**Digital servo for models and small robots**

**Who needs it and why**
- Our customer is a large maker of radio-controlled models and small robots. It fits these servos to steering and arm joints, and reopens the price every year.
- It wants a strong, quick digital servo in the standard size that drops into its present frames.
- This is an upper-middle product. Strength sells it, but the cost must hold at 30,000 a year.

**Fit**
- Frame opening 41 × 20.5 mm. Four 4.5 mm mounting holes on 48 × 10 mm, open to the ends through 2.6 mm slots.
- At most 60 mm long over the mounting ears, 30 mm deep below the frame and 19 mm high above it, output included.
- Output on the centreline, 10.3 mm from the middle of the hole pattern toward the lead. 25-tooth spline, 5.9 mm across, with an M3 horn screw.
- Mass up to 75 g with lead.

**Performance at 7.4 V**
- Stall torque 1.37 N·m; speed 600°/s; travel 180°.
- 0.35 N·m steadily.
- Carries the side force of a 20 mm horn at stall.
- End stops that hold against stall torque.

**Electrical**
- 6.0 to 7.4 V through a 300 mm lead and a three-way plug at 2.54 mm pitch, supply in the middle, 3 A at most.
- Command pulses from 3 V and 5 V receivers, neutral at 1520 µs, up to 333 Hz.

**Use and care**
- Outdoor dust and splashes reach the output side. No immersion.
- A user can change worn gears with a screwdriver.

---

**What the horn asks of the servo**

At stall a 20 mm horn pushes with 1.37 / 0.020 = 69 N, sideways on the spline. That force and the stall torque act together, and they size the shaft, bearings and case. The steady 0.35 N·m is about a quarter of stall and sets the heat. The frame opening limits the width to 20.5 mm, which limits the motor and every gear.

**Motor and ratio**

A round motor of 17 mm leaves about 1.6 mm of case on each side. I take a coreless brush motor, 17 × 17 mm: 2.3 ohm, 2.4 mN·m/A, 28,200 rpm free. An iron-cored motor is cheaper, but it cogs, and a servo spends its life making small corrections. A brushless one needs a three-phase bridge and costs more.

With lead and bridge in circuit it would draw 3.0 A at stall, all that the plug may carry, so the controller holds it to 2.8 A. It then gives 2.8 × 2.4 = 6.7 mN·m. At a train efficiency of 0.8, torque needs a ratio of at least 1.37 / (0.0067 × 0.8) = 256. Speed allows at most 28,200 / 100 = 282. I choose 265, which leaves 6% of the speed for gear drag. Stall is then 0.0067 × 265 × 0.8 = 1.42 N·m, which relies on molybdenum disulphide grease.

A slower winding, 2.6 ohm and 2.55 mN·m/A, would give 1.46 N·m. But at 26,500 rpm free it would reach 600°/s only without any gear drag, and each 0.1 A of drag would take off about 23°/s.

**Four meshes on two pins**

Three stages would save a gear. If the last keeps its 3.08:1, the other two need 9.3:1 each, so an 8-tooth pinion drives 74 teeth. At module 0.3 that wheel is 22 mm across, too wide for the opening. Four stages fit: 8:52, 9:50, 13:31 and 13:40.

On separate shafts in a row, the centre distances alone add up to 9 + 9 + 9 + 10.8 = 37.8 mm, and the end gears take the row past 41 mm. So the train folds back: the first and third gears share a centre pin, and the second runs on an end pin above the motor. A hood in the deck covers the motor pinion and carries the end pin. The second wheel is a hat that fits over the hood.

The output mesh carries 1370 / 8.15 = 168 N. Over 5.1 mm of face at module 0.4, with a form factor of 0.35, the teeth see about 235 MPa, so they are case-hardened 16MnCr5. The fast first wheel carries only 6 N and is light 7075 aluminium.

The centre pin is the hardest-worked piece. Taken as a point load between the bushes, 182 N of normal force bends its 1.5 mm section to about 1,400 MPa. So it is a bought needle roller of hardened steel, whose life under repeated stalls both ways must be tested. Brass bushes spread its end load into the nylon.

**Holding the output shaft**

The lower bearing, 5 × 11 × 3 mm, sits inside the output gear on a hollow journal of the deck. Placed below the gear it would add 2.4 mm and use up the whole 19 mm above the frame. The upper one, 6 × 10 × 2.5 mm, sits in the cover. Their middles are 9.55 mm apart. At stall the mesh puts 135 N on the lower bearing and the horn up to 37 N more: about 172 N against a static rating near 280 N. The upper one sees up to 153 N. Leaning on an end stop at stall, without the horn's force, the two see about 175 and 170 N. The upper one's supplier must confirm its rating.

The spline's root, 5.4 mm with a 3 mm hole, is stressed to about 49 MPa in torsion. The horn's bending adds at most 25 MPa; together that is an equivalent (von Mises) stress of 89 MPa, against a yield above 500 MPa. An O-ring of 1 mm cord above the upper bearing keeps splashes out where the shaft leaves the cover.

**Knowing the angle, and stopping**

A potentiometer under the deck reads the output shaft directly, so gear play does not upset its reading. A magnet and sensor chip would not wear, but they cost more. The potentiometer's split D shaft springs into an off-centre slot, so it turns without play and enters one way only.

A coiled spring pin on the gear meets solid shoulders in the cover at about 95°. At 6.1 mm radius, stall gives 225 N. Over a seat 1.6 mm wide and 2 mm high that is 70 MPa. Glass-filled nylon bears some 180 MPa dry, but far less when damp and warm. A hit at full speed may break it.

**A metal waist between nylon ends**

At stall the motor turns 2.8² × 2.3 = 18 W into heat. A 1.2 mm nylon wall round it, at 0.28 W/m·K over some 900 mm², would hold a difference of some 86 K if that lasted. So the middle of the case is aluminium 6063, and the motor sits in it with 0.06 mm of play. The deck, gear cover and bottom cover are 30% glass-filled nylon, PA6-GF30.

The ears are 2.5 mm thick. The horn's 69 N acts 14.5 mm above their undersides and loads each hole with about 50 N; at the wall, 4 mm away, that bends the ear to about 21 MPa before its rib helps.

**Making 30,000 a year**

- Deck and covers are injection moulded with 0.6° of draft on the deep walls. One shot gives bosses, ribs and ears.
- The middle case is extruded and sawn. Its motor seat is bored, its ends and cooling grooves are milled, and it is anodised.
- Gear wheels and pinions are turned and hobbed. A hob cannot run out against a larger wheel, so each compound gear is two pieces: the pinion's toothed end is pressed into a toothed hole.
- The output gear is metal injection moulded, as it joins teeth, spline, slot and pin hole in one piece. Its thread is cut and its bearing seats are ground.

Motor, potentiometer, bearings, pins, seal, screws and plug are bought.

**Board and lead**

The board lies flat under the motor, whose tags are soldered straight into it. An H-bridge drives the motor, and the controller chops at 2.8 A to protect the 3 A plug. A rubber grommet grips the lead and stands out only 0.6 mm, so body and nose measure 40.9 mm. Three slack wires join board and potentiometer. No cable crosses a moving joint.

**Assembly and gear changes**

Potentiometer and motor are screwed to the deck, which drops onto the middle case. Lead and board are soldered from below. The first gear slides in under the hood; then come pins, second gear, output gear and third gear. Upper bearing and seal slip on by hand. The cover comes down, its bushes finding the pins, and four 28 mm screws from below close the stack. The same screws release the bottom cover during a gear change, so the user must keep the stack together.

**Check against the brief**

- Opening, holes, output position and spline: met; 40.9 × 20.2 mm passes the opening, tilted and lead end first.
- Outside limits: met; 53.4 mm over the ears (limit 60), 26.7 mm below the frame (30), 16.6 mm above (19).
- Mass: met by estimate, 64 g against 75 g; to be weighed.
- Stall torque: to be measured. The sum gives 1.42 N·m, which a train efficiency below 0.77 would bring under 1.37; oil alone may miss it. So may a winding some 30 K warmer, which no longer draws the 2.7 A needed; the customer must say how long stall has to last.
- Speed: to be measured. The motor's free speed gives 28,200 / 265 × 6 = 638°/s, and each 0.1 A of gear drag takes off about 22°/s. That is enough for some 0.17 A of drag but no more.
- Travel: met, 180°, with a stop about 5° past each end.
- Steady 0.35 N·m: 0.69 A and 1.1 W in the winding; temperature to be tested.
- Horn side force: lower bearing and shaft met; upper bearing to be confirmed, and the deck's nylon journal to be tested.
- Stops: leaning at stall is not shown, and is to be tested with the cover damp and warm. The shoulders do not bear a full-speed hit; their seats need metal inserts, which the model doesn't have yet. The gear has only 0.44 mm of steel between the stop pin's hole and the tooth roots; that is to be tested.
- Supply: set to 2.8 A at 7.4 V by the controller, against 3 A; that its tolerance stays within the 0.2 A between is to be measured.
- Lead, plug and command: met as specified; pulses to be tested with both receivers.
- Dust and splashes: to be tested. The shaft is sealed, the case seams are not.
- Gear change: met with four screws, but missed for the motor pinion, which is pressed onto the motor and is of brass, so it wears where the user cannot change it. It must be of hardened steel; the wear then falls on the first wheel, which the user can change. But the motor's knurled shaft end would split hardened steel, and a plain end may slip. With bore and shaft each held to ±0.003 mm, a press meant to be 0.005 mm comes out anywhere from 0.001 mm loose to 0.011 mm tight, and the tightest stretches the bore to some 1,460 MPa. A shaft end that holds a hardened pinion, perhaps by a flat, has still to be worked out with the motor's maker, and the model doesn't have it. This holds up the release, as the motor is ordered by its shaft end. A life test must then show that the pinion outlasts the motor and keeps its grip.
- Volume: the processes suit 30,000 a year. Cost: not costed; the parts must be priced at that number before release.

Two more points stay open: about 0.9° of backlash at the horn, by estimate, which the customer must judge, and a potentiometer track that wears, whose life its supplier must state.

design.py (build123d, millimetres) builds the pieces and their assembly, and ends with product, the parts list, where each made piece names the folder of its shop programs. Its other words: bodies: what moves as one, the first standing still; joins: how the copies of a body hold; joints: a tree, each at 0 in the pose drawn; couples: gears, screws, belts and cables; cables: drawn only; order: each copy with the way it comes from, and how far; show: about six seconds of the product at work; yearly: how many are made in a year; spec: the ratings, loads, sizes and flows of such a product; drives: what moves each axis; tools: tool points with their payload. Part 1 of 2:

FILE: design.py
"""Standard-size digital RC servo: coreless motor, four spur stages (265:1), two ball bearings, potentiometer feedback."""
import math

from build123d import *


# ---- Case stack. The four case layers share one origin, under the middle of the case.
CASE_L, CASE_W, CASE_H = 40.3, 20.2, 37.2
CORNER_R = 1.3
MIDDLE_Z, DECK_Z, COVER_Z = 2.2, 17.7, 23  # the three seams
DRAFT = 0.6  # degrees
FIT = 0.05  # play a side of the gear cover on the deck's lip, which locates it; both are of one nylon and swell alike
LOOSE_FIT = 0.15  # play a side of the nylon lips in the aluminium case; the motor in its seat locates the deck
BLEND_R, SEAM_CHAMFER = 0.2, 0.15  # outside edges of the mouldings, and of the middle case
LEAD_IN = 0.3
ROOT_R = 0.3  # inside corners of the mouldings
LIP_H, LIP_T = 1, 0.8
REBATE_INSET, REBATE_R, REBATE_DEPTH = 0.85, 1.7, 1.1  # both ends of the middle case
LIP_INSET = REBATE_INSET + LOOSE_FIT
SCREW_X, SCREW_Y = 17.5, 7.5
SCREW_D, SCREW_L, SCREW_HEAD_D, SCREW_HEAD_H = 1.7, 28, 3.2, 1.4
SCREW_CLEAR_D, SCREW_PILOT_D, SCREW_SEAT_Z = 1.9, 1.45, 1.5
SCREW_PLACES = [(sx * SCREW_X, sy * SCREW_Y) for sx in (-1, 1) for sy in (-1, 1)]

# ---- Shafts
OUTPUT_X = 10.3
OUTPUT_SPAN, PIN_SPAN = 10.8, 9  # centre distances
CENTRE_X = OUTPUT_X - OUTPUT_SPAN
END_X = CENTRE_X - PIN_SPAN  # end pin, with the motor under it
TRAVEL, STOP_ANGLE = 90, 95  # each way from neutral: commanded, and at the hard stop

# ---- Teeth: module, count, profile shift, tip diameter. 52/8 x 50/9 x 31/13 x 40/13 = 265
PRESSURE_ANGLE, BACKLASH = 20, 0.02
MOTOR_PINION, WHEEL_1 = (0.3, 8, 0.5, 3.2), (0.3, 52, -0.5, 15.9)
PINION_1, WHEEL_2 = (0.3, 9, 0.5, 3.5), (0.3, 50, 0, 15.6)  # first pinion
PINION_2, WHEEL_3 = (0.4, 13, 0.4, 6.3), (0.4, 31, 0.1, 13.2)
PINION_3, WHEEL_4 = PINION_2, (0.4, 40, 0.1, 16.8)

# ---- Compound gears: each pinion's teeth are turned down to a stub, which is pressed into a broached hole of its wheel
FLOAT = 0.1  # end play between neighbours on a pin
PRESS, LIGHT_PRESS = 0.02, 0.01
EDGE = 0.1
PIN_D, PIN_BORE = 1.5, 1.53  # needle rollers, and the sized bores that run on them in grease; with the teeth, 0.9 degrees of backlash at the output
STUB_1_D, STUB_D = 3, 5.5
WHEEL_1_Z, WHEEL_1_T, PINION_1_L = 23.4, 0.8, 2.8
WHEEL_2_Z, WHEEL_2_T = 24.6, 1.2
HAT_D, HAT_H, HAT_R, HAT_STEP_D, HAT_STEP_H = 9.6, 4.4, 0.5, 10.2, 0.3
HAT_BORE, HAT_ROOF = 7.6, 1.2
PINION_2_Z, PINION_2_L = WHEEL_2_Z + HAT_H - HAT_ROOF, 6.3
PINION_3_Z = WHEEL_1_Z + PINION_1_L + FLOAT
WHEEL_3_Z, WHEEL_3_T = 32, 2
DISH_D, DISH_FLOOR_D, DISH_DEPTH = 10.8, 9.4, 0.7
WEB_3 = WHEEL_3_T - DISH_DEPTH
PINION_3_L = WHEEL_3_Z + WEB_3 - PINION_3_Z
MOTOR_PINION_Z, MOTOR_PINION_L, MOTOR_PINION_BORE = 21.9, 2.4, 1

# ---- Pins and bushes
BUSH_D, BUSH_L, BUSH_MOUTH_D, BUSH_BOSS_D = 3, 2, 2.1, 4.8
DECK_BUSH_Z = WHEEL_1_Z - FLOAT - BUSH_L
CENTRE_BUSH_Z = PINION_3_Z + PINION_3_L + FLOAT
END_BUSH_Z = PINION_2_Z + PINION_2_L + FLOAT
CENTRE_PIN_L, END_PIN_L, PIN_END_ROOM = 13.8, 10.2, 0.3  # each pin is shut in between two blind holes
END_PIN_Z = END_BUSH_Z + BUSH_L - PIN_END_ROOM - END_PIN_L

# ---- Output gear; heights above its underside
OUTPUT_Z, OUTPUT_L = 25.6, 17.7
SKIRT_D, SKIRT_H, WHEEL_4_TOP = 14.8, 0.8, 5.9
HUB_D, HUB_TOP, HUB_R = 7.1, 9.2, 0.5
SPLINE_TEETH, SPLINE_D, SPLINE_ROOT_D = 25, 5.9, 5.4
SPLINE_LAND, SPLINE_L, SPLINE_CHAMFER, SPLINE_RUNOUT = 0.12, 4.2, 0.5, 0.6
HORN_THREAD, HORN_THREAD_L, HORN_DRILL, HORN_DRILL_L, HORN_SINK_D = 3, 6, 2.5, 8, 3.7  # M3 horn screw
UPPER_BEARING, LOWER_BEARING = (6, 10, 2.5), (5, 11, 3)  # bore, outside, width: MR106 and 685 (ISO 618/5), both open (with shields they are 3 and 5 wide)
SEAT_D = UPPER_BEARING[0] - 0.01  # the upper bearing slips on by hand, and lifts off for a gear change
POCKET_D, POCKET_H = LOWER_BEARING[1] - LIGHT_PRESS, 2.4  # the lower bearing is pressed in by its outer ring
END_FLOAT = 0.1  # over the upper bearing, so that the case screws never clamp the shaft
RING_T, CAGE_RECESS = 0.55, 0.2
RELIEF_D, RELIEF_H = 9, 0.3  # clears the lower bearing's inner ring
# The sensor's D shaft is split: its two prongs spring against the slot with about 2 N, so they turn without play and slide at 1 N.
POT_SHAFT_D, POT_OVER_FLAT, POT_FLAT_L, POT_SPLIT_W = 3, 2.03, 3.3, 0.5
SLOT_L, SLOT_W, SLOT_TOP = 3.6, 2, 5.3
HUB_CORE_D, HUB_CORE_TOP = 1.6, 8  # cores out the thick hub
SLOT_Y = (POT_SHAFT_D - POT_OVER_FLAT) / 2  # off centre, so that the D enters one way only
STOP_PIN_D, STOP_PIN_L, STOP_PIN_R, STOP_PIN_PROUD = 2, 6, 6.1, 3
STOP_PIN_BORE, STOP_PIN_TIP_D, STOP_PIN_TAPER = 1, 1.9, 0.7  # ISO 8748 coiled spring pin: it gives, and spares the hardened wall behind the teeth
SEAL_CORD, SEAL_ROOM_D, SEAL_ROOM_H = 1, 7.7, 1.4  # O-ring 6 x 1, squeezed 15%; it fills two thirds of its room
SEAL_MOUTH_D, SEAL_MOUTH_H = 8.2, 0.35
LOWER_BEARING_Z = OUTPUT_Z + POCKET_H - LOWER_BEARING[2]
UPPER_BEARING_Z = OUTPUT_Z + HUB_TOP
SEAL_Z = UPPER_BEARING_Z + UPPER_BEARING[2]

# ---- Gear cover
SHOULDER_Z, SHOULDER_R, STEP_Z = 35, 0.3, 35.9
PLATEAU_R, PLATEAU_CHAMFER = 9.3, 0.7
STEP_X, STEP_R, SLOPE_FOOT_X, SLOPE_TOP_X = -19.3, 0.7, -15.4, -13.2
BOSS_D, BOSS_Z, CROWN_D, CROWN_Z = 13.6, 38.8, 10.1, 39.4
SHAFT_HOLE_D = 6.2
EAR_SPAN, EAR_W, EAR_Z, EAR_T, EAR_R = 53.4, 18.3, 26.7, 2.5, 1
MOUNT_X, MOUNT_Y, MOUNT_D, MOUNT_SLOT_W = 48, 10, 4.5, 2.6  # standard servo pattern 48 x 10
RIB_T, RIB_ROOT_H, RIB_TIP_H = 1.2, 2.2, 0.4
PARTING_FOOT_X, PARTING_TOP_X, PARTING_STEP = 17.7, 18.3, 0.15  # where the parting climbs to the ears
COVER_WALL, ROOF_T = 1.05, 1.2
SCREW_BOSS_R, SCREW_HOLE_TOP = 2, 33.4
BEARING_BOSS_D, SPINE_T, CROSS_RIB_Z = 12.4, 0.9, 34.4
STOP_T, STOP_Z, STOP_FROM_R, STOP_SEAT_DEPTH = 3.4, 31.8, 4, 0.4  # solid shoulders, each with a round seat for the stop pin
GEAR_GAP = 0.2
LABEL_X0, LABEL_X1, LABEL_W, LABEL_R, LABEL_HOLLOW_R, LABEL_T = -12.2, 3.6, 14.8, 1, 7.7, 0.5
LABEL_RECESS, LABEL_GAP = 0.2, 0.15

# ---- Gear deck
DECK_FLOOR_T = 1.2
DECK_CEILING_Z = COVER_Z - DECK_FLOOR_T
POST_R = 1.95
HOOD_D, HOOD_ROOM_D, HOOD_CEILING_Z, HOOD_WINDOW_X = 5.8, 3.7, 25.2, 0.8
HOOD_TOP_Z = PINION_2_Z - FLOAT
JOURNAL_SHOULDER_D, JOURNAL_BORE = 6, 3.3
GUSSET_T, GUSSET_Z = 1.2, 24.7
FENCE_T, FENCE_H = 0.9, 1.4

# ---- Middle case
GROOVES, GROOVE_W, GROOVE_DEPTH, GROOVE_PITCH, GROOVE_Z = 6, 1.4, 0.3, 2.3, 4.3
CHANNEL_R, SEAT_WALL, SEAT_STOCK, PROFILE_R = 1.4, 1.2, 0.25, 0.4
BOARD_RIB_X, BOARD_RIB_T, BOARD_RIB_Y = 13, 1.2, 7.2  # the board lies against the ends of two ribs and of the motor seat

# ---- Bottom cover
BOTTOM_FLOOR_T, BOTTOM_EDGE_R = 1, 0.3
RECESS_SIZE, RECESS_DEPTH = 4.9, 0.45
LEDGE_XS, LEDGE_T, LEDGE_L = (-4.5, BOARD_RIB_X), 1, 1.2  # they clamp the board, under the motor seat and the ribs

# ---- Motor: coreless 1717
MOTOR_D, MOTOR_L, MOTOR_FACE_Z, MOTOR_PLAY = 17, 17, 20.7, 0.06
MOTOR_PILOT_D, MOTOR_PILOT_H, MOTOR_SHAFT_D, MOTOR_JOURNAL_D = 6, 1, 1.5, MOTOR_PINION_BORE + LIGHT_PRESS  # the end's knurl stands 0.08 over the bore; drawn smooth
MOTOR_SCREW_Y, MOTOR_SCREW_D, MOTOR_SCREW_L, MOTOR_SCREW_Z, MOTOR_TAP_L = 5, 1.6, 4, 22, 3.2
MOTOR_KEY_X, MOTOR_KEY_D, MOTOR_KEY_L = -5, 1.3, 1  # a peg of the deck in the motor's locating hole fixes its polarity
SMALL_HEAD_D, SMALL_CLEAR_D = 3.2, 1.8
MOTOR_TAG_Y, MOTOR_TAG_D, MOTOR_TAG_L = 5.5, 0.9, 1.9
SHELL_T, MAGNET_D, END_CAP_T, WINDING_T, AIR_GAP = 1, 12.6, 1.5, 0.7, 0.25

# ---- Potentiometer
POT_W, POT_H, POT_EAR_T, POT_SCREW_Y = 9.5, 4.5, 0.8, 6.6
POT_PILOT_D, POT_PILOT_H, POT_BEVEL = 4, 0.8, 2  # the pilot centres it in the journal; one bevelled corner clocks it in the fence
POT_SCREW_L, POT_BOSS_D = 5, 3.5
POT_TAG_Y, POT_TAG_L = 3.5, 1.8
POT_Z = DECK_CEILING_Z - POT_H

# ---- Board, lead and grommet
BOARD_L, BOARD_W, BOARD_T, BOARD_R = 28.4, 16.2, 0.8, 0.8
BOARD_TOP = MIDDLE_Z + REBATE_DEPTH  # 0.4 under the motor
BOARD_Z = BOARD_TOP - BOARD_T
LEAD_PAD_X, LEAD_PAD_PITCH, POWER_HOLE = 10.6, 2.4, 1.1  # for 22 AWG cores and the motor's tags
POT_PAD_X, POT_PAD_Y, POT_PITCH, POT_HOLE = 11, -6, 1.6, 0.8
CORE_D, CORE_PITCH, SENSOR_WIRE_D = 1.4, 1.42, 0.8
NOTCH_W, NOTCH_H = 6.2, 3
GROMMET_FLANGE, GROMMET_FLANGE_T, GROMMET_NOSE_L = 0.8, 2.5, 0.6  # the nose passes a frame opening of 41 x 20.5
GROMMET_SQUEEZE = 0.3  # the way is so much tighter than the lead, and the neck so much higher than its notch
LEAD_Z = MIDDLE_Z + NOTCH_H / 2
END_WALL_X = SCREW_X + CHANNEL_R  # inside of the middle case
PLUG_L, PLUG_W, PLUG_T, PLUG_PITCH = 14, 7.9, 2.7, 2.54  # JR servo plug
PLUG_X, PLUG_Y = 72, -4  # the 300 mm lead is drawn shortened

UP = (Align.CENTER, Align.CENTER, Align.MIN)
DOWN = (Align.CENTER, Align.CENTER, Align.MAX)


# ---------------------------------------------------------------- sketches
def level(z):
    return Plane.XY.offset(z)


def case_outline(z, inset=0.0, radius=CORNER_R):
    with BuildSketch(level(z)) as outline:
        RectangleRounded(CASE_L - 2 * inset, CASE_W - 2 * inset, radius)
    return outline.sketch


def discs(z, d, places):
    with BuildSketch(level(z)) as circles:
        with Locations(*places):
            Circle(d / 2)
    return circles.sketch


def corner_posts(z, post_r):
    """A post round each case screw, run out into its corner."""
    with BuildSketch(level(z)) as posts:
        with Locations(*[(x + math.copysign(post_r, x), y + math.copysign(post_r, y)) for x, y in SCREW_PLACES]):
            RectangleRounded(4 * post_r, 4 * post_r, post_r)
    return posts.sketch


def lip_room(z, inset, post_r):
    """The room inside a lip, less the corner posts."""
    with BuildSketch(level(z)) as room:
        Rectangle(CASE_L - 2 * inset, CASE_W - 2 * inset)
        add(corner_posts(0, post_r), mode=Mode.SUBTRACT)
    return room.sketch


def plateau_outline(z, front_x, radius, corner_r):
    """Square at the motor end, round about the output."""
    with BuildSketch(level(z)) as outline:
        with BuildLine():
            Polyline((OUTPUT_X, radius), (front_x, radius), (front_x, -radius), (OUTPUT_X, -radius))
            ThreePointArc((OUTPUT_X, -radius), (OUTPUT_X + radius, 0), (OUTPUT_X, radius))
        make_face()
        fillet(outline.vertices().group_by(Axis.X)[0], corner_r)
    return outline.sketch


def label_outline(z, grow=0.0):
    with BuildSketch(level(z)) as outline:
        with Locations(((LABEL_X0 + LABEL_X1) / 2, 0)):
            RectangleRounded(LABEL_X1 - LABEL_X0 + 2 * grow, LABEL_W + 2 * grow, LABEL_R + grow)
        with Locations((OUTPUT_X, 0)):
            Circle(LABEL_HOLLOW_R - grow, mode=Mode.SUBTRACT)
    return outline.sketch


def pot_outline(grow=0.0):
    """Square, with one corner bevelled."""
    with BuildSketch() as outline:
        Rectangle(POT_W + 2 * grow, POT_W + 2 * grow)
        chamfer(outline.vertices().group_by(Axis.X)[-1].sort_by(Axis.Y)[-1], POT_BEVEL + grow / 2)
        fillet(outline.vertices(), FENCE_T)
    return outline.sketch


def side_profile(*points):
    """A closed outline in the middle plane, as (x or radius, z)."""
    with BuildSketch(Plane.XZ) as profile:
        with BuildLine():
            Polyline(*points, close=True)
        make_face()
    return profile.sketch


def drafted(sketch, height):
    """Prisms on a level sketch, up or down by height, whose walls lean in by the draft."""
    prisms = []
    for face in sketch.faces():
        base = Plane(face.center(), z_dir=(0, 0, math.copysign(1, height)))
        with BuildPart() as prism:
            extrude(face, abs(height), dir=base.z_dir)
            draft(prism.faces().filter_by(Axis.Z, reverse=True), base, DRAFT)
        prisms.append(prism.part)
    return prisms


def polar(radius, angle):
    return radius * math.cos(angle), radius * math.sin(angle)


def root_diameter(gear):
    module, count, shift, _ = gear
    return module * (count - 2.5 + 2 * shift)


def teeth(gear, z, tip_d, thinned=BACKLASH):
    """Involute teeth, the first on +x."""
    module, count, shift, _ = gear
    alpha = math.radians(PRESSURE_ANGLE)
    base_r, root_r, tip_r = module * count / 2 * math.cos(alpha), root_diameter(gear) / 2, tip_d / 2
    at_base = (math.pi / 2 + 2 * shift * math.tan(alpha) - thinned / module) / count + math.tan(alpha) - alpha

    def half_tooth(radius):
        roll = math.acos(min(base_r / radius, 1))
        return at_base - math.tan(roll) + roll

    radii = (root_r, (root_r + tip_r) / 2, tip_r)
    pitch = 2 * math.pi / count
    with BuildSketch(level(z)) as outline:
        with BuildLine():
            for middle in (k * pitch for k in range(count)):
                rising = [polar(r, middle - half_tooth(r)) for r in radii]
                falling = [polar(r, middle + half_tooth(r)) for r in reversed(radii)]
                ThreePointArc(*rising)
                ThreePointArc(rising[-1], polar(tip_r, middle), falling[0])
                ThreePointArc(*falling)
                ThreePointArc(falling[-1], polar(root_r, middle + pitch / 2), polar(root_r, middle + pitch - half_tooth(root_r)))
        make_face()
    return outline.sketch


def stub_hole(pinion, stub_d, z):
    """The toothed hole for a pinion's stub: its teeth carry the torque, and it is only so tight that the pinion's bore stays free on its pin."""
    return teeth(pinion, z, stub_d - PRESS, BACKLASH + LIGHT_PRESS)


def gaps(gear, z):
    """What the hob takes from a blank."""
    with BuildSketch() as ring:
        Circle(gear[3] / 2 + 1)
        add(teeth(gear, 0, gear[3] + 0.02), mode=Mode.SUBTRACT)
    return level(z) * ring.sketch


def serration(z):
    """The spline's section: V teeth with a land at tip and root."""
    pitch, tip, root = 2 * math.pi / SPLINE_TEETH, SPLINE_LAND / SPLINE_D, SPLINE_LAND / SPLINE_ROOT_D
    tooth = ((SPLINE_ROOT_D, root - pitch / 2), (SPLINE_D, -tip), (SPLINE_D, tip), (SPLINE_ROOT_D, pitch / 2 - root))
    with BuildSketch(level(z)) as section:
        Polygon(*[polar(d / 2, k * pitch + angle) for k in range(SPLINE_TEETH) for d, angle in tooth], align=None)
    return section.sketch


# ---------------------------------------------------------------- case
def ears():
    """Both ears, with open holes, a cove at the wall and a rib on each."""
    top, wall_x = EAR_Z + EAR_T, CASE_L / 2 - (EAR_Z + EAR_T - COVER_Z) * math.tan(math.radians(DRAFT))
    root_x, tip_x = CASE_L / 2 - LEAD_IN, EAR_SPAN / 2 - LEAD_IN
    with BuildPart() as pair:
        with BuildSketch(level(EAR_Z)):
            RectangleRounded(EAR_SPAN, EAR_W, EAR_R)
            with GridLocations(MOUNT_X, MOUNT_Y, 2, 2):
                Circle(MOUNT_D / 2, mode=Mode.SUBTRACT)
            with GridLocations(EAR_SPAN, MOUNT_Y, 2, 2):
                Rectangle(EAR_SPAN - MOUNT_X, MOUNT_SLOT_W, mode=Mode.SUBTRACT)
        extrude(amount=EAR_T)
        fillet(pair.edges().group_by(Axis.Z)[-1], BLEND_R)
        with BuildSketch(Plane.XZ):
            with Locations((0, top)):
                Rectangle(2 * (wall_x + BLEND_R), BLEND_R, align=(Align.CENTER, Align.MIN))
            with Locations((-wall_x - BLEND_R, top + BLEND_R), (wall_x + BLEND_R, top + BLEND_R)):
                Circle(BLEND_R, mode=Mode.SUBTRACT)
        extrude(amount=CASE_W / 2 - CORNER_R, both=True)
        for side in (-1, 1):
            with BuildPart() as rib:
                extrude(side_profile((side * root_x, top), (side * tip_x, top), (side * tip_x, top + RIB_TIP_H), (side * root_x, top + RIB_ROOT_H)), RIB_T / 2, both=True)
                fillet(rib.faces().sort_by(Axis.Z)[-1].edges(), BLEND_R)
    return pair.part


def cover_skin():
    """The gear cover's outside, solid."""
    plateau = plateau_outline(SHOULDER_Z, STEP_X, PLATEAU_R, STEP_R + PLATEAU_CHAMFER / 2)
    with BuildPart() as roof:
        # plateau, with a slope down to the step at the motor end
        extrude(plateau, CASE_H - SHOULDER_Z)
        chamfer(roof.edges().group_by(Axis.Z)[-1], PLATEAU_CHAMFER)
        extrude(side_profile((-CASE_L, SHOULDER_Z), (SLOPE_FOOT_X, SHOULDER_Z), (SLOPE_FOOT_X, STEP_Z), (SLOPE_TOP_X, CASE_H), (-CASE_L, CASE_H)), CASE_W, both=True, mode=Mode.SUBTRACT)
        with BuildPart() as step:
            extrude(plateau, STEP_Z - SHOULDER_Z)
            fillet(step.edges().group_by(Axis.Z)[-1], BLEND_R)
    with BuildPart() as skin:
        add(drafted(case_outline(COVER_Z), SHOULDER_Z - COVER_Z))
        fillet(skin.edges().group_by(Axis.Z)[-1], SHOULDER_R)
        add(roof.part)
        fillet(skin.faces().filter_by_position(Axis.Z, SHOULDER_Z - 0.01, SHOULDER_Z + 0.01)[0].inner_wires()[0].edges(), BLEND_R / 2)
        extrude(label_outline(CASE_H - LABEL_RECESS, LABEL_GAP), LABEL_RECESS, mode=Mode.SUBTRACT)
        # two-step boss round the output
        for d, foot, top in ((BOSS_D, CASE_H, BOSS_Z), (CROWN_D, BOSS_Z, CROWN_Z)):
            extrude(discs(foot, d, [(OUTPUT_X, 0)]), top - foot)
            fillet(skin.edges().group_by(Axis.Z)[-1], BLEND_R)
        # the walls under the ears lean the other way, as the core forms them
        for side in (-1, 1):
            extrude(under_ear(side), CASE_W, both=True, mode=Mode.SUBTRACT)
        add(drafted(case_outline(EAR_Z, PARTING_STEP, CORNER_R - PARTING_STEP), COVER_Z - EAR_Z))
        add(ears())
    return skin.part


def under_ear(side):
    return side_profile((side * PARTING_FOOT_X, COVER_Z), (side * EAR_SPAN, COVER_Z), (side * EAR_SPAN, EAR_Z), (side * PARTING_TOP_X, EAR_Z))


def stop_shoulder(side, top):
    """What the stop pin meets: solid from the upper bearing's way out to the wall."""
    with BuildSketch(Plane((OUTPUT_X, 0, top)).rotated((0, 0, side * STOP_ANGLE))) as plan:
        with Locations((STOP_FROM_R, side * (STOP_PIN_D / 2 + (STOP_T - STOP_SEAT_DEPTH) / 2))):
            Rectangle(CASE_W / 2 - STOP_FROM_R, STOP_T + STOP_SEAT_DEPTH, align=(Align.MIN, Align.CENTER))
        Circle(UPPER_BEARING[1] / 2 + EDGE, mode=Mode.SUBTRACT)
        with Locations((STOP_PIN_R, 0)):
            Circle(STOP_PIN_D / 2, mode=Mode.SUBTRACT)
    return drafted(plan.sketch, STOP_Z - top)


def cover_room():
    """The room for the gears under the cover, with the bosses and stops that stand in it."""
    boss_z, roof_z = COVER_Z + LIP_H, CASE_H - ROOF_T
    ceiling_z, inner_r = SHOULDER_Z - ROOF_T, PLATEAU_R - ROOF_T
    with BuildPart() as room:
        add(drafted(case_outline(COVER_Z, COVER_WALL, CORNER_R / 2), ceiling_z - COVER_Z))
        fillet(room.edges().group_by(Axis.Z)[-1], ROOT_R)
        add(drafted(corner_posts(ceiling_z, SCREW_BOSS_R), boss_z - ceiling_z), mode=Mode.SUBTRACT)
        add(drafted(discs(boss_z, WHEEL_4[3] + 2 * GEAR_GAP + EDGE, [(OUTPUT_X, 0)]), ceiling_z - boss_z))
        extrude(plateau_outline(ceiling_z, SCREW_BOSS_R - SCREW_X, inner_r, ROOF_T), STEP_Z - ROOF_T - ceiling_z)
        extrude(plateau_outline(ceiling_z, SLOPE_TOP_X - ROOF_T / 2, inner_r, ROOF_T), roof_z - ceiling_z)
        fillet(room.edges().group_by(Axis.Z)[-1], ROOT_R)
        # bosses for the two bushes and the bearing, tied by a spine
        extrude(discs(roof_z, BUSH_BOSS_D, [(END_X, 0)]), END_BUSH_Z + FLOAT - roof_z, mode=Mode.SUBTRACT)
        extrude(discs(roof_z, BUSH_BOSS_D, [(CENTRE_X, 0)]), CENTRE_BUSH_Z + FLOAT - roof_z, mode=Mode.SUBTRACT)
        extrude(discs(roof_z, BEARING_BOSS_D, [(OUTPUT_X, 0)]), UPPER_BEARING_Z - roof_z, mode=Mode.SUBTRACT)
        extrude(side_profile((END_X, UPPER_BEARING_Z), (OUTPUT_X, UPPER_BEARING_Z), (OUTPUT_X, roof_z), (END_X, roof_z)), SPINE_T / 2, both=True, mode=Mode.SUBTRACT)
        # a cross rib takes the centre pin's side load to the walls
        with Locations((CENTRE_X, 0, CROSS_RIB_Z)):
            Box(SPINE_T, CASE_W, roof_z - CROSS_RIB_Z, align=UP, mode=Mode.SUBTRACT)
        for side in (-1, 1):
            add(stop_shoulder(side, roof_z), mode=Mode.SUBTRACT)
    return room.part


def make_gear_cover():
    pocket_r, pocket_top, seal_top = UPPER_BEARING[1] / 2, SEAL_Z + END_FLOAT, SEAL_Z + SEAL_ROOM_H
    with BuildPart() as cover:
        add(cover_skin())
        add(cover_room(), mode=Mode.SUBTRACT)
        # bearing pocket (a push fit), seal room and shaft hole
        pocket = [(0, UPPER_BEARING_Z), (pocket_r + LEAD_IN, UPPER_BEARING_Z), (pocket_r, UPPER_BEARING_Z + LEAD_IN), (pocket_r, pocket_top), (SEAL_MOUTH_D / 2, pocket_top),
                  (SEAL_ROOM_D / 2, pocket_top + SEAL_MOUTH_H), (SEAL_ROOM_D / 2, seal_top), (SHAFT_HOLE_D / 2, seal_top), (SHAFT_HOLE_D / 2, CROWN_Z), (0, CROWN_Z)]
        revolve(side_profile(*[(OUTPUT_X + r, z) for r, z in pocket]), Axis((OUTPUT_X, 0, 0), (0, 0, 1)), mode=Mode.SUBTRACT)
        for x, z in ((END_X, END_BUSH_Z), (CENTRE_X, CENTRE_BUSH_Z)):
            extrude(discs(z, BUSH_D - PRESS, [(x, 0)]), BUSH_L, mode=Mode.SUBTRACT)
        add(drafted(discs(COVER_Z + LIP_H, SCREW_PILOT_D, SCREW_PLACES), SCREW_HOLE_TOP - COVER_Z - LIP_H), mode=Mode.SUBTRACT)
    return cover.part


def hood_room():
    """The motor pinion's room, open toward the first gear and down through the floor."""
    height = HOOD_CEILING_Z - DECK_CEILING_Z
    with BuildPart() as room:
        with BuildSketch(level(DECK_CEILING_Z), mode=Mode.PRIVATE) as window:
            with Locations((END_X, 0)):
                Circle(HOOD_D / 2 + EDGE)
            split(bisect_by=Plane.YZ.offset(END_X + HOOD_WINDOW_X))
        add(drafted(window.sketch, height))
        add(drafted(discs(DECK_CEILING_Z, HOOD_ROOM_D, [(END_X, 0)]), height))
    return room.part


def deck_room():
    """The deck's hollow underside, widened round the motor."""
    lip_z = DECK_Z - LIP_H
    with BuildPart() as room:
        add(drafted(case_outline(lip_z, LIP_INSET + LIP_T), DECK_CEILING_Z - lip_z))
        add(drafted(corner_posts(DECK_CEILING_Z, POST_R), lip_z - DECK_CEILING_Z), mode=Mode.SUBTRACT)
        fillet(room.edges().group_by(Axis.Z)[-1], ROOT_R)
        add(drafted(discs(lip_z, MOTOR_D + 2 * GEAR_GAP, [(END_X, 0)]), DECK_CEILING_Z - lip_z))
        with Locations((END_X, 0, lip_z)):
            Box(MOTOR_D / 3, CASE_W, LIP_H, align=UP)
    return room.part


def make_gear_deck():
    lip_z, pad_z = DECK_Z - LIP_H, COVER_Z + LIP_H
    motor_screws = [(END_X, side * MOTOR_SCREW_Y) for side in (-1, 1)]
    pot_screws = [(OUTPUT_X, side * POT_SCREW_Y) for side in (-1, 1)]
    with BuildPart() as deck:
        add(drafted(case_outline(DECK_Z), COVER_Z - DECK_Z))
        fillet(deck.edges().group_by(Axis.Z)[-1], BLEND_R)
        # lips that locate the cover above and the middle case below
        extrude(case_outline(COVER_Z, COVER_WALL + FIT, CORNER_R / 2), LIP_H)
        chamfer(deck.edges().group_by(Axis.Z)[-1], LEAD_IN)
        extrude(lip_room(COVER_Z, COVER_WALL + FIT + LIP_T, POST_R), LIP_H, mode=Mode.SUBTRACT)
        extrude(case_outline(lip_z, LIP_INSET, REBATE_R), LIP_H)
        chamfer(deck.edges().group_by(Axis.Z)[0], LEAD_IN)
        extrude(corner_posts(lip_z, POST_R), LIP_H, mode=Mode.SUBTRACT)
        add(deck_room(), mode=Mode.SUBTRACT)
        # motor mount: pilot ring (a push fit, which sets the first mesh), two screw pads and the peg; boss of the centre bush
        with BuildSketch(level(MOTOR_FACE_Z)):
            with Locations((END_X, 0)):
                Circle(MOTOR_PILOT_D / 2 + DECK_FLOOR_T)
            with Locations(*motor_screws):
                Circle(SMALL_HEAD_D / 2 + DECK_FLOOR_T)
            with Locations((END_X + MOTOR_KEY_X, 0)):
                Circle(MOTOR_KEY_D)
        extrude(amount=DECK_CEILING_Z - MOTOR_FACE_Z)
        extrude(discs(MOTOR_FACE_Z, MOTOR_PILOT_D, [(END_X, 0)]), DECK_CEILING_Z - MOTOR_FACE_Z, mode=Mode.SUBTRACT)
        with BuildPart() as peg:
            extrude(discs(MOTOR_FACE_Z, MOTOR_KEY_D, [(END_X + MOTOR_KEY_X, 0)]), -MOTOR_KEY_L)
            chamfer(peg.edges().group_by(Axis.Z)[0], LEAD_IN)
        extrude(discs(MOTOR_FACE_Z, BUSH_BOSS_D, [(CENTRE_X, 0)]), DECK_BUSH_Z + BUSH_L - FLOAT - MOTOR_FACE_Z)
        extrude(discs(DECK_BUSH_Z, BUSH_D - PRESS, [(CENTRE_X, 0)]), BUSH_L, mode=Mode.SUBTRACT)
        # hood over the motor pinion, which carries the end pin
        add(drafted(discs(COVER_Z, HOOD_D, [(END_X, 0)]), HOOD_TOP_Z - COVER_Z))
        chamfer(deck.edges().group_by(Axis.Z)[-1], LEAD_IN)
        add(hood_room(), mode=Mode.SUBTRACT)
        extrude(discs(END_PIN_Z, PIN_D, [(END_X, 0)]), HOOD_TOP_Z - END_PIN_Z, mode=Mode.SUBTRACT)
        with Locations(*[(x, y, COVER_Z) for x, y in motor_screws]):
            CounterBoreHole(SMALL_CLEAR_D / 2, SMALL_HEAD_D / 2 + EDGE, COVER_Z - MOTOR_SCREW_Z, COVER_Z - MOTOR_FACE_Z)
        # hollow journal for the lower bearing (a push fit); its shoulder gives way to the first gear
        with BuildSketch(level(COVER_Z)):
            with Locations((OUTPUT_X, 0)):
                Circle(JOURNAL_SHOULDER_D / 2)
            with Locations((CENTRE_X, 0)):
                Circle(WHEEL_1[3] / 2 + GEAR_GAP, mode=Mode.SUBTRACT)
        extrude(amount=LOWER_BEARING_Z - COVER_Z)
        extrude(discs(LOWER_BEARING_Z, LOWER_BEARING[0], [(OUTPUT_X, 0)]), LOWER_BEARING[2])
        chamfer(deck.edges().group_by(Axis.Z)[-1], LEAD_IN)
        # two gussets take the output mesh's load to the pads over the sensor's screws
        with BuildSketch(Plane.YZ.offset(OUTPUT_X)):
            gusset = [(CASE_W / 2 - COVER_WALL - LIP_T, COVER_Z), (CASE_W / 2 - COVER_WALL - LIP_T, pad_z), (POT_SCREW_Y, pad_z), (JOURNAL_SHOULDER_D / 2, GUSSET_Z)]
            Polygon(*gusset, *[(-y, z) for y, z in reversed(gusset)], align=None)
        extrude(amount=GUSSET_T / 2, both=True)
        extrude(discs(COVER_Z, POT_BOSS_D, pot_screws), LIP_H)
        add(drafted(discs(DECK_CEILING_Z, JOURNAL_BORE, [(OUTPUT_X, 0)]), OUTPUT_Z + POCKET_H - DECK_CEILING_Z), mode=Mode.SUBTRACT)
        # pilot seat, fence and screw bosses for the potentiometer
        extrude(discs(DECK_CEILING_Z, POT_PILOT_D + PRESS, [(OUTPUT_X, 0)]), POT_PILOT_H + FLOAT, mode=Mode.SUBTRACT)
        with BuildSketch(level(DECK_CEILING_Z)):
            with Locations((OUTPUT_X, 0)):
                add(pot_outline(FLOAT + FENCE_T))
                add(pot_outline(FLOAT), mode=Mode.SUBTRACT)
        extrude(amount=-FENCE_H)
        with BuildSketch(level(DECK_CEILING_Z), mode=Mode.PRIVATE) as bosses:
            for side in (-1, 1):
                with Locations((OUTPUT_X, side * (POT_SCREW_Y + POT_BOSS_D / 8))):
                    RectangleRounded(POT_BOSS_D, POT_BOSS_D * 5 / 4, POT_BOSS_D / 4)
        add(drafted(bosses.sketch, POT_EAR_T - POT_H))
        add(drafted(discs(POT_Z + POT_EAR_T, SCREW_PILOT_D, pot_screws), COVER_Z - POT_Z - POT_EAR_T), mode=Mode.SUBTRACT)
        add(drafted(discs(lip_z, SCREW_CLEAR_D + 0.15, SCREW_PLACES), pad_z - lip_z), mode=Mode.SUBTRACT)
    return deck.part


def middle_profile(seat_d):
    """The extruded section: motor seat, open to a screw channel at the end, and the bay for the electronics with two ribs."""
    with BuildSketch() as voids:
        with Locations(((END_WALL_X + END_X) / 2, 0)):
            RectangleRounded(END_WALL_X - END_X, 2 * (SCREW_Y + CHANNEL_R), CHANNEL_R)
        with Locations((END_X, 0)):
            Circle(MOTOR_D / 2 + SEAT_WALL, mode=Mode.SUBTRACT)
        fillet([v for v in voids.vertices() if v.X < 0], CHANNEL_R / 2)
        with Locations(*[(BOARD_RIB_X, side * CASE_W / 2) for side in (-1, 1)]):
            RectangleRounded(BOARD_RIB_T, CASE_W - 2 * BOARD_RIB_Y, PROFILE_R, mode=Mode.SUBTRACT)
        fillet([v for v in voids.vertices() if abs(v.X - BOARD_RIB_X) < BOARD_RIB_T and abs(v.Y) > SCREW_Y + CHANNEL_R / 2], PROFILE_R)
        with Locations((-SCREW_X, 0)):
            SlotCenterToCenter(2 * SCREW_Y, 2 * CHANNEL_R, rotation=90)
        with Locations((END_X, 0)):
            Circle(seat_d / 2)
        fillet([v for v in voids.vertices() if abs(v.X + SCREW_X - CHANNEL_R) < 0.01 and abs(v.Y) < SCREW_Y - 0.01], PROFILE_R)
    with BuildSketch() as profile:
        RectangleRounded(CASE_L, CASE_W, CORNER_R)
        add(voids.sketch, mode=Mode.SUBTRACT)
    return profile.sketch


def make_middle_case():
    with BuildPart() as case:
        extrude(level(MIDDLE_Z) * middle_profile(MOTOR_D - 2 * SEAT_STOCK), DECK_Z - MIDDLE_Z)
        chamfer([edge for end in case.faces().filter_by(Axis.Z) for edge in end.outer_wire().edges()], SEAM_CHAMFER)
        extrude(discs(MIDDLE_Z, MOTOR_D + MOTOR_PLAY, [(END_X, 0)]), DECK_Z - MIDDLE_Z, mode=Mode.SUBTRACT)
        # rebates for the lips, the lower one also the board's seat, and the grommet's notch
        for z in (MIDDLE_Z, DECK_Z - REBATE_DEPTH):
            extrude(case_outline(z, REBATE_INSET, REBATE_R), REBATE_DEPTH, mode=Mode.SUBTRACT)
        with Locations((END_WALL_X, 0, MIDDLE_Z)):
            Box(NOTCH_W, NOTCH_W, NOTCH_H, align=UP, mode=Mode.SUBTRACT)
        # cooling grooves along both sides
        with Locations(*[(0, side * CASE_W / 2, GROOVE_Z + k * GROOVE_PITCH) for side in (-1, 1) for k in range(GROOVES)]):
            Box(CASE_L, 2 * GROOVE_DEPTH, GROOVE_W, mode=Mode.SUBTRACT)
    return case.part


def make_bottom_cover():
    lip_top, inner_y = MIDDLE_Z + LIP_H, CASE_W / 2 - LIP_INSET - LIP_T
    with BuildPart() as cover:
        extrude(case_outline(0), MIDDLE_Z)
        fillet(cover.edges().group_by(Axis.Z)[0], BOTTOM_EDGE_R)
        extrude(case_outline(MIDDLE_Z, LIP_INSET, REBATE_R), LIP_H)
        chamfer(cover.edges().group_by(Axis.Z)[-1], LEAD_IN)
        # tray, ledges for the board and a seat for the grommet
        extrude(lip_room(BOTTOM_FLOOR_T, LIP_INSET + LIP_T, SCREW_HEAD_D / 2 + DECK_FLOOR_T - LEAD_IN), lip_top - BOTTOM_FLOOR_T, mode=Mode.SUBTRACT)
        fillet(cover.edges().filter_by_position(Axis.Z, BOTTOM_FLOOR_T, BOTTOM_FLOOR_T), ROOT_R)
        with Locations(*[(x, side * (inner_y - LEDGE_L / 2), BOTTOM_FLOOR_T) for x in LEDGE_XS for side in (-1, 1)]):
            Box(LEDGE_T, LEDGE_L, BOARD_Z + PRESS - BOTTOM_FLOOR_T, align=UP)
        with Locations((END_WALL_X, 0, MIDDLE_Z)):
            Box(2 * GROMMET_FLANGE_T, NOTCH_W + 2 * GROMMET_FLANGE + 2 * EDGE, LIP_H, align=UP, mode=Mode.SUBTRACT)
        # a shallow step and a sunk seat for each screw head
        with BuildSketch():
            with GridLocations(CASE_L, CASE_W, 2, 2):
                RectangleRounded(2 * RECESS_SIZE, 2 * RECESS_SIZE, SCREW_HEAD_D / 2)
        extrude(amount=RECESS_DEPTH, mode=Mode.SUBTRACT)
        extrude(discs(0, SCREW_HEAD_D + 2 * EDGE, SCREW_PLACES), SCREW_SEAT_Z, mode=Mode.SUBTRACT)
        extrude(discs(0, SCREW_CLEAR_D, SCREW_PLACES), lip_top, mode=Mode.SUBTRACT)
    return cover.part


def make_label():
    with BuildPart() as label:
        extrude(label_outline(0), LABEL_T)
    return label.part


def cable_way():
    with BuildSketch(Plane.YZ) as way:
        SlotOverall(2 * CORE_PITCH + CORE_D - GROMMET_SQUEEZE, CORE_D - GROMMET_SQUEEZE)
    return way.sketch


def make_grommet():
    """Origin on the lead's axis, at the inside of the end wall."""
    wall = CASE_L / 2 - END_WALL_X
    with BuildPart() as grommet:
        with BuildSketch(Plane.YZ):
            with Locations((0, GROMMET_SQUEEZE / 2)):
                Rectangle(NOTCH_W, NOTCH_H + GROMMET_SQUEEZE)
        extrude(amount=wall)
        for x, length, over in ((0, -GROMMET_FLANGE_T, GROMMET_FLANGE), (wall, GROMMET_NOSE_L, 0)):
            with BuildSketch(Plane.YZ.offset(x)):
                with Locations((0, over / 2)):
                    RectangleRounded(NOTCH_W + 2 * GROMMET_FLANGE, NOTCH_H + over, GROMMET_FLANGE)
            extrude(amount=length)
        chamfer(grommet.edges().group_by(Axis.X)[-1], BLEND_R)
        extrude(cable_way(), NOTCH_W, both=True, mode=Mode.SUBTRACT)
    return grommet.part


# ---------------------------------------------------------------- gear train; each piece stands on z = 0, about its own axis
def make_motor_pinion():
    r, bore = MOTOR_PINION[3] / 2, MOTOR_PINION_BORE / 2
    with BuildPart() as pinion:
        revolve(side_profile((bore, 0), (r, 0), (r, MOTOR_PINION_L - 2 * EDGE), (r - 2 * EDGE, MOTOR_PINION_L), (bore, MOTOR_PINION_L)), Axis.Z)
        extrude(gaps(MOTOR_PINION, 0), MOTOR_PINION_L, mode=Mode.SUBTRACT)
    return pinion.part


def stub_pinion(gear, length, stub_d, stub_l):
    """A pinion whose upper end is turned down to a stub."""
    r, stub_r, shoulder = gear[3] / 2, stub_d / 2, length - stub_l
    with BuildPart() as pinion:
        revolve(side_profile((PIN_BORE / 2, 0), (r - EDGE, 0), (r, EDGE), (r, shoulder), (stub_r, shoulder), (stub_r, length - EDGE), (stub_r - EDGE, length), (PIN_BORE / 2, length)), Axis.Z)
        extrude(gaps(gear, 0), length, mode=Mode.SUBTRACT)
    return pinion.part


def make_first_pinion():
    return stub_pinion(PINION_1, PINION_1_L, STUB_1_D, WHEEL_1_T)


def make_second_pinion():
    return stub_pinion(PINION_2, PINION_2_L, STUB_D, HAT_ROOF)


def make_third_pinion():
    return stub_pinion(PINION_3, PINION_3_L, STUB_D, WEB_3)


def make_first_wheel():
    with BuildPart() as wheel:
        Cylinder(WHEEL_1[3] / 2, WHEEL_1_T, align=UP)
        extrude(gaps(WHEEL_1, 0), WHEEL_1_T, mode=Mode.SUBTRACT)
        extrude(stub_hole(PINION_1, STUB_1_D, 0), WHEEL_1_T, mode=Mode.SUBTRACT)
    return wheel.part


def make_second_wheel():
    """Hat-shaped, to cover the deck's hood."""
    r, ceiling, step_z = WHEEL_2[3] / 2, HAT_H - HAT_ROOF, WHEEL_2_T + HAT_STEP_H
    with BuildPart() as wheel:
        revolve(side_profile((0, ceiling), (HAT_BORE / 2, ceiling), (HAT_BORE / 2, 0), (r, 0), (r, WHEEL_2_T - EDGE), (r - EDGE, WHEEL_2_T), (HAT_STEP_D / 2, WHEEL_2_T),
                             (HAT_STEP_D / 2, step_z), (HAT_D / 2, step_z), (HAT_D / 2, HAT_H), (0, HAT_H)), Axis.Z)
        fillet(wheel.edges().group_by(Axis.Z)[-1], HAT_R)
        extrude(gaps(WHEEL_2, 0), WHEEL_2_T, mode=Mode.SUBTRACT)
        extrude(stub_hole(PINION_2, STUB_D, ceiling), HAT_ROOF, mode=Mode.SUBTRACT)
    return wheel.part


def make_third_wheel():
    r = WHEEL_3[3] / 2
    with BuildPart() as wheel:
        revolve(side_profile((0, 0), (r, 0), (r, WHEEL_3_T - EDGE), (r - EDGE, WHEEL_3_T), (DISH_D / 2, WHEEL_3_T), (DISH_FLOOR_D / 2, WEB_3), (0, WEB_3)), Axis.Z)
        extrude(gaps(WHEEL_3, 0), WHEEL_3_T, mode=Mode.SUBTRACT)
        extrude(stub_hole(PINION_3, STUB_D, 0), WEB_3, mode=Mode.SUBTRACT)
    return wheel.part


def make_output_gear():
    r, seat_r, spline_r, pocket_r = WHEEL_4[3] / 2, SEAT_D / 2, SPLINE_D / 2, POCKET_D / 2
    spline_z, slot_z = OUTPUT_L - SPLINE_L, POCKET_H + RELIEF_H
    hub_foot_r = HUB_D / 2 + (HUB_TOP - WHEEL_4_TOP) * math.tan(math.radians(DRAFT))
    with BuildPart() as gear:
        revolve(side_profile(
            (0, slot_z), (RELIEF_D / 2, slot_z), (RELIEF_D / 2, POCKET_H), (pocket_r, POCKET_H), (pocket_r, LEAD_IN), (pocket_r + LEAD_IN, 0),
            (SKIRT_D / 2, 0), (SKIRT_D / 2, SKIRT_H), (r, SKIRT_H), (r, WHEEL_4_TOP - 2 * EDGE), (r - 2 * EDGE, WHEEL_4_TOP), (hub_foot_r, WHEEL_4_TOP), (HUB_D / 2, HUB_TOP),
            (seat_r, HUB_TOP), (seat_r, spline_z - LEAD_IN), (spline_r, spline_z), (spline_r, OUTPUT_L - SPLINE_CHAMFER), (spline_r - SPLINE_CHAMFER, OUTPUT_L), (0, OUTPUT_L)), Axis.Z)
        fillet(gear.edges().filter_by_position(Axis.Z, WHEEL_4_TOP, WHEEL_4_TOP).filter_by(GeomType.CIRCLE).sort_by(SortBy.RADIUS)[0], HUB_R)
        extrude(gaps(WHEEL_4, SKIRT_H), WHEEL_4_TOP - SKIRT_H, mode=Mode.SUBTRACT)
        # the spline's grooves run out at their foot
        with BuildPart(mode=Mode.SUBTRACT):
            with BuildSketch(level(spline_z)):
                Circle(SPLINE_D)
                add(serration(0), mode=Mode.SUBTRACT)
            extrude(amount=SPLINE_L)
            with Locations((0, 0, spline_z)):
                Cone(spline_r + PRESS, SPLINE_ROOT_D / 2 - PRESS, SPLINE_RUNOUT, align=UP, mode=Mode.SUBTRACT)
        with Locations((0, 0, OUTPUT_L)):
            CounterSinkHole(HORN_THREAD / 2, HORN_SINK_D / 2, HORN_THREAD_L, 90)
            Hole(HORN_DRILL / 2, HORN_DRILL_L)
        # slot for the sensor's shaft, with a lead-in; hole for the coiled stop pin
        with BuildSketch(level(slot_z)):
            with Locations((0, SLOT_Y)):
                RectangleRounded(SLOT_L, SLOT_W, ROOT_R)
        extrude(amount=SLOT_TOP - slot_z, mode=Mode.SUBTRACT)
        chamfer(gear.edges(Select.LAST).group_by(Axis.Z)[0], LEAD_IN)
        add(drafted(discs(SLOT_TOP, HUB_CORE_D, [(0, SLOT_Y)]), HUB_CORE_TOP - SLOT_TOP), mode=Mode.SUBTRACT)
        extrude(discs(WHEEL_4_TOP, STOP_PIN_D, [(STOP_PIN_R, 0)]), STOP_PIN_PROUD - STOP_PIN_L, mode=Mode.SUBTRACT)
    return gear.part


def make_pin_bush():
    """. Its knurl stands 0.1 over the hole in the nylon; drawn smooth."""
    with BuildPart() as bush:
        Cylinder(BUSH_D / 2, BUSH_L, align=UP)
        chamfer(bush.edges().group_by(Axis.Z)[0], LEAD_IN)
        with Locations((0, 0, BUSH_L)):
            CounterSinkHole(PIN_D / 2, BUSH_MOUTH_D / 2, counter_sink_angle=90)  # its mouth finds the pin as the cover comes down
    return bush.part


# ---------------------------------------------------------------- board
def board_outline():
    with BuildSketch() as outline:
        RectangleRounded(BOARD_L, BOARD_W, BOARD_R)
    return outline.sketch


LEAD_PADS = [(LEAD_PAD_X, k * LEAD_PAD_PITCH) for k in (-1, 0, 1)]  # ground, supply, pulse
POT_PADS = [(POT_PAD_X + k * POT_PITCH, POT_PAD_Y) for k in (-1, 0, 1)]  # ground, wiper, 3.3 V
MOTOR_PADS = [(END_X, side * MOTOR_TAG_Y) for side in (1, -1)]


def make_control_board():
    with BuildPart() as board:
        extrude(board_outline(), BOARD_T)
        with Locations(*POT_PADS):
            Hole(POT_HOLE / 2)
        with Locations(*LEAD_PADS, *MOTOR_PADS):
            Hole(POWER_HOLE / 2)
    return board.part


# ---------------------------------------------------------------- bought parts
def make_motor():
    """Shell, inner magnet with its bearings, brush cap and two tags; the front face is z = 0."""
    shaft_r, inner_r, cap_z = MOTOR_SHAFT_D / 2 + PRESS, MOTOR_D / 2 - SHELL_T, END_CAP_T - MOTOR_L
    magnet_z = cap_z + 2 * END_CAP_T
    with BuildPart() as motor:
        revolve(side_profile(
            (0, -MOTOR_L), (MOTOR_D / 2, -MOTOR_L), (MOTOR_D / 2, -LEAD_IN), (MOTOR_D / 2 - LEAD_IN, 0), (MOTOR_PILOT_D / 2, 0), (MOTOR_PILOT_D / 2, MOTOR_PILOT_H - LEAD_IN),
            (MOTOR_PILOT_D / 2 - LEAD_IN, MOTOR_PILOT_H), (shaft_r, MOTOR_PILOT_H), (shaft_r, magnet_z), (MAGNET_D / 2, magnet_z), (MAGNET_D / 2, -END_CAP_T), (inner_r, -END_CAP_T),
            (inner_r, cap_z), (0, cap_z)), Axis.Z)
        chamfer(motor.edges().group_by(Axis.Z)[0], LEAD_IN)
        with Locations((0, MOTOR_SCREW_Y, 0), (0, -MOTOR_SCREW_Y, 0)):
            Hole(MOTOR_SCREW_D / 2, MOTOR_TAP_L)
        with Locations((MOTOR_KEY_X, 0, 0)):
            Hole(MOTOR_KEY_D / 2 + FLOAT, MOTOR_KEY_L + LEAD_IN)
        with Locations((0, MOTOR_TAG_Y, -MOTOR_L), (0, -MOTOR_TAG_Y, -MOTOR_L)):
            Cylinder(MOTOR_TAG_D / 2, MOTOR_TAG_L, align=DOWN)
    return motor.part

def make_motor_rotor():
    """Shaft, commutator and the hollow winding that turns round the magnet."""
    foot, inner_r = END_CAP_T - MOTOR_L + FLOAT, MAGNET_D / 2 + AIR_GAP
    disc_z, top, shoulder = foot + END_CAP_T, -END_CAP_T - 2 * AIR_GAP, MOTOR_PINION_Z - MOTOR_FACE_Z
    with BuildPart() as rotor:
        revolve(side_profile(
            (0, foot), (MOTOR_SHAFT_D, foot), (MOTOR_SHAFT_D, disc_z), (inner_r + WINDING_T, disc_z), (inner_r + WINDING_T, top), (inner_r, top), (inner_r, disc_z + END_CAP_T - 2 * FLOAT),
            (MOTOR_SHAFT_D / 2, disc_z + END_CAP_T - 2 * FLOAT), (MOTOR_SHAFT_D / 2, shoulder), (MOTOR_JOURNAL_D / 2, shoulder), (MOTOR_JOURNAL_D / 2, shoulder + MOTOR_PINION_L),
            (0, shoulder + MOTOR_PINION_L)), Axis.Z)
        chamfer(rotor.edges().group_by(Axis.Z)[-1], EDGE)
    return rotor.part


def make_potentiometer():
    """Body with a pilot, two ears and three tags."""
    with BuildPart() as body:
        extrude(pot_outline(), POT_H)
        chamfer(body.edges().group_by(Axis.Z)[-1], LEAD_IN)
        extrude(discs(POT_H, POT_PILOT_D, [(0, 0)]), POT_PILOT_H)
        chamfer(body.edges().group_by(Axis.Z)[-1], BLEND_R)
        with BuildSketch():
            SlotCenterToCenter(2 * POT_SCREW_Y, SMALL_HEAD_D, rotation=90)
            with GridLocations(0, 2 * POT_SCREW_Y, 1, 2):
                Circle(SCREW_CLEAR_D / 2, mode=Mode.SUBTRACT)
        extrude(amount=POT_EAR_T)
        extrude(discs(POT_EAR_T, POT_SHAFT_D + 2 * PRESS, [(0, 0)]), POT_H + POT_PILOT_H, mode=Mode.SUBTRACT)
        with Locations(*[(k * POT_PITCH, POT_TAG_Y, 0) for k in (-1, 0, 1)]):
            Box(SENSOR_WIRE_D, LEAD_IN, POT_TAG_L, align=DOWN)
    return body.part


def make_potentiometer_shaft():
    """One flat, and a split that makes two springy prongs."""
    top = OUTPUT_Z + SLOT_TOP - LEAD_IN - POT_Z
    with BuildPart() as shaft:
        extrude(discs(POT_EAR_T, POT_SHAFT_D, [(0, 0)]), top - POT_EAR_T)
        with Locations((0, -POT_OVER_FLAT, top)):
            Box(POT_SHAFT_D, POT_SHAFT_D, POT_FLAT_L, align=DOWN, mode=Mode.SUBTRACT)
        chamfer(shaft.edges().group_by(Axis.Z)[-1], LEAD_IN)
        with Locations((0, SLOT_Y, top)):
            Box(POT_SHAFT_D, POT_SPLIT_W, POT_FLAT_L, align=DOWN, mode=Mode.SUBTRACT)
    return shaft.part


def make_inner_ring(bore, outside, width):
    with BuildPart() as ring:
        Cylinder(bore / 2 + RING_T, width, align=UP)
        Hole(bore / 2)
        chamfer(ring.edges().filter_by(GeomType.CIRCLE).group_by(SortBy.RADIUS)[0], EDGE)
    return ring.part


def make_outer_ring(bore, outside, width):
    """With its balls and cage as one ring."""
    r, rim_r, cage_r = outside / 2, outside / 2 - RING_T, bore / 2 + RING_T + PRESS
    with BuildPart() as ring:
        revolve(side_profile((rim_r, 0), (r - EDGE, 0), (r, EDGE), (r, width - EDGE), (r - EDGE, width), (rim_r, width), (rim_r, width - CAGE_RECESS),
                             (cage_r, width - CAGE_RECESS), (cage_r, CAGE_RECESS), (rim_r, CAGE_RECESS)), Axis.Z)
    return ring.part


def make_o_ring():
    with BuildPart() as ring:
        Torus((UPPER_BEARING[0] + SEAL_CORD) / 2, SEAL_CORD / 2)
    return ring.part


def make_dowel(d, length):
    with BuildPart() as pin:
        Cylinder(d / 2, length, align=UP)
        chamfer(pin.edges().filter_by(GeomType.CIRCLE), d / 10)
    return pin.part


def make_stop_pin():
    """Coiled spring pin as fitted, tapered at both ends; its coils as one tube."""
    r, tip_r, bore_r = STOP_PIN_D / 2, STOP_PIN_TIP_D / 2, STOP_PIN_BORE / 2
    with BuildPart() as pin:
        revolve(side_profile((bore_r, 0), (tip_r, 0), (r, STOP_PIN_TAPER), (r, STOP_PIN_L - STOP_PIN_TAPER), (tip_r, STOP_PIN_L), (bore_r, STOP_PIN_L)), Axis.Z)
    return pin.part


def make_pan_screw(d, length, head_d, head_h, point):
    """Cross-recessed; the head bears on z = 0."""
    with BuildPart() as screw:
        Cylinder(head_d / 2, head_h, align=UP)
        fillet(screw.edges().group_by(Axis.Z)[-1], head_h / 2)
        Cylinder(d / 2, length - point, align=DOWN)
        with Locations((0, 0, point - length)):
            Cone(d / 2 - point / 2, d / 2, point, align=DOWN)
        with BuildSketch(level(head_h)):
            Rectangle(d, d / 4)
            Rectangle(d / 4, d)
        extrude(amount=-head_h * 0.6, mode=Mode.SUBTRACT)
    return screw.part


def make_plug():
    """Three sockets, keyed by two bevels; the lead enters at x = 0."""
    with BuildPart() as plug:
        Box(PLUG_L, PLUG_W, PLUG_T, align=(Align.MIN, Align.CENTER, Align.MIN))
        chamfer(plug.edges().filter_by(Axis.X).group_by(Axis.Z)[-1], PLUG_T / 4)
        for x, size in ((0, CORE_D + 2 * EDGE), (PLUG_L, SENSOR_WIRE_D)):
            with Locations(*[(x, k * PLUG_PITCH, PLUG_T / 2) for k in (-1, 0, 1)]):
                Box(PLUG_L / 2, size, size, mode=Mode.SUBTRACT)
    return plug.part


# ---------------------------------------------------------------- assembly
def meshed(angle, gear, mate, toward):
    """The angle at which mate, lying toward 0 or 180 degrees from gear, has a gap for its tooth."""
    return toward + 180 + 180 / mate[1] - (angle - toward) * gear[1] / mate[1]


ANGLE_3 = meshed(0, WHEEL_4, PINION_3, 180) % 360
ANGLE_2 = meshed(ANGLE_3, WHEEL_3, PINION_2, 180) % 360
ANGLE_1 = meshed(ANGLE_2, WHEEL_2, PINION_1, 0) % 360
ANGLE_MOTOR = meshed(ANGLE_1, WHEEL_1, MOTOR_PINION, 180) % 360
FLIP = Rot(180, 0, 0)

if __name__ == "__main__":
    bush = make_pin_bush()
    case_screw = make_pan_screw(SCREW_D, SCREW_L, SCREW_HEAD_D, SCREW_HEAD_H, 0.8 * SCREW_D)
    motor_screw = make_pan_screw(MOTOR_SCREW_D, MOTOR_SCREW_L, SMALL_HEAD_D, 1.3, 0.2)
    pot_screw = make_pan_screw(SCREW_D, POT_SCREW_L, SCREW_HEAD_D, SCREW_HEAD_H, 0.8 * SCREW_D)
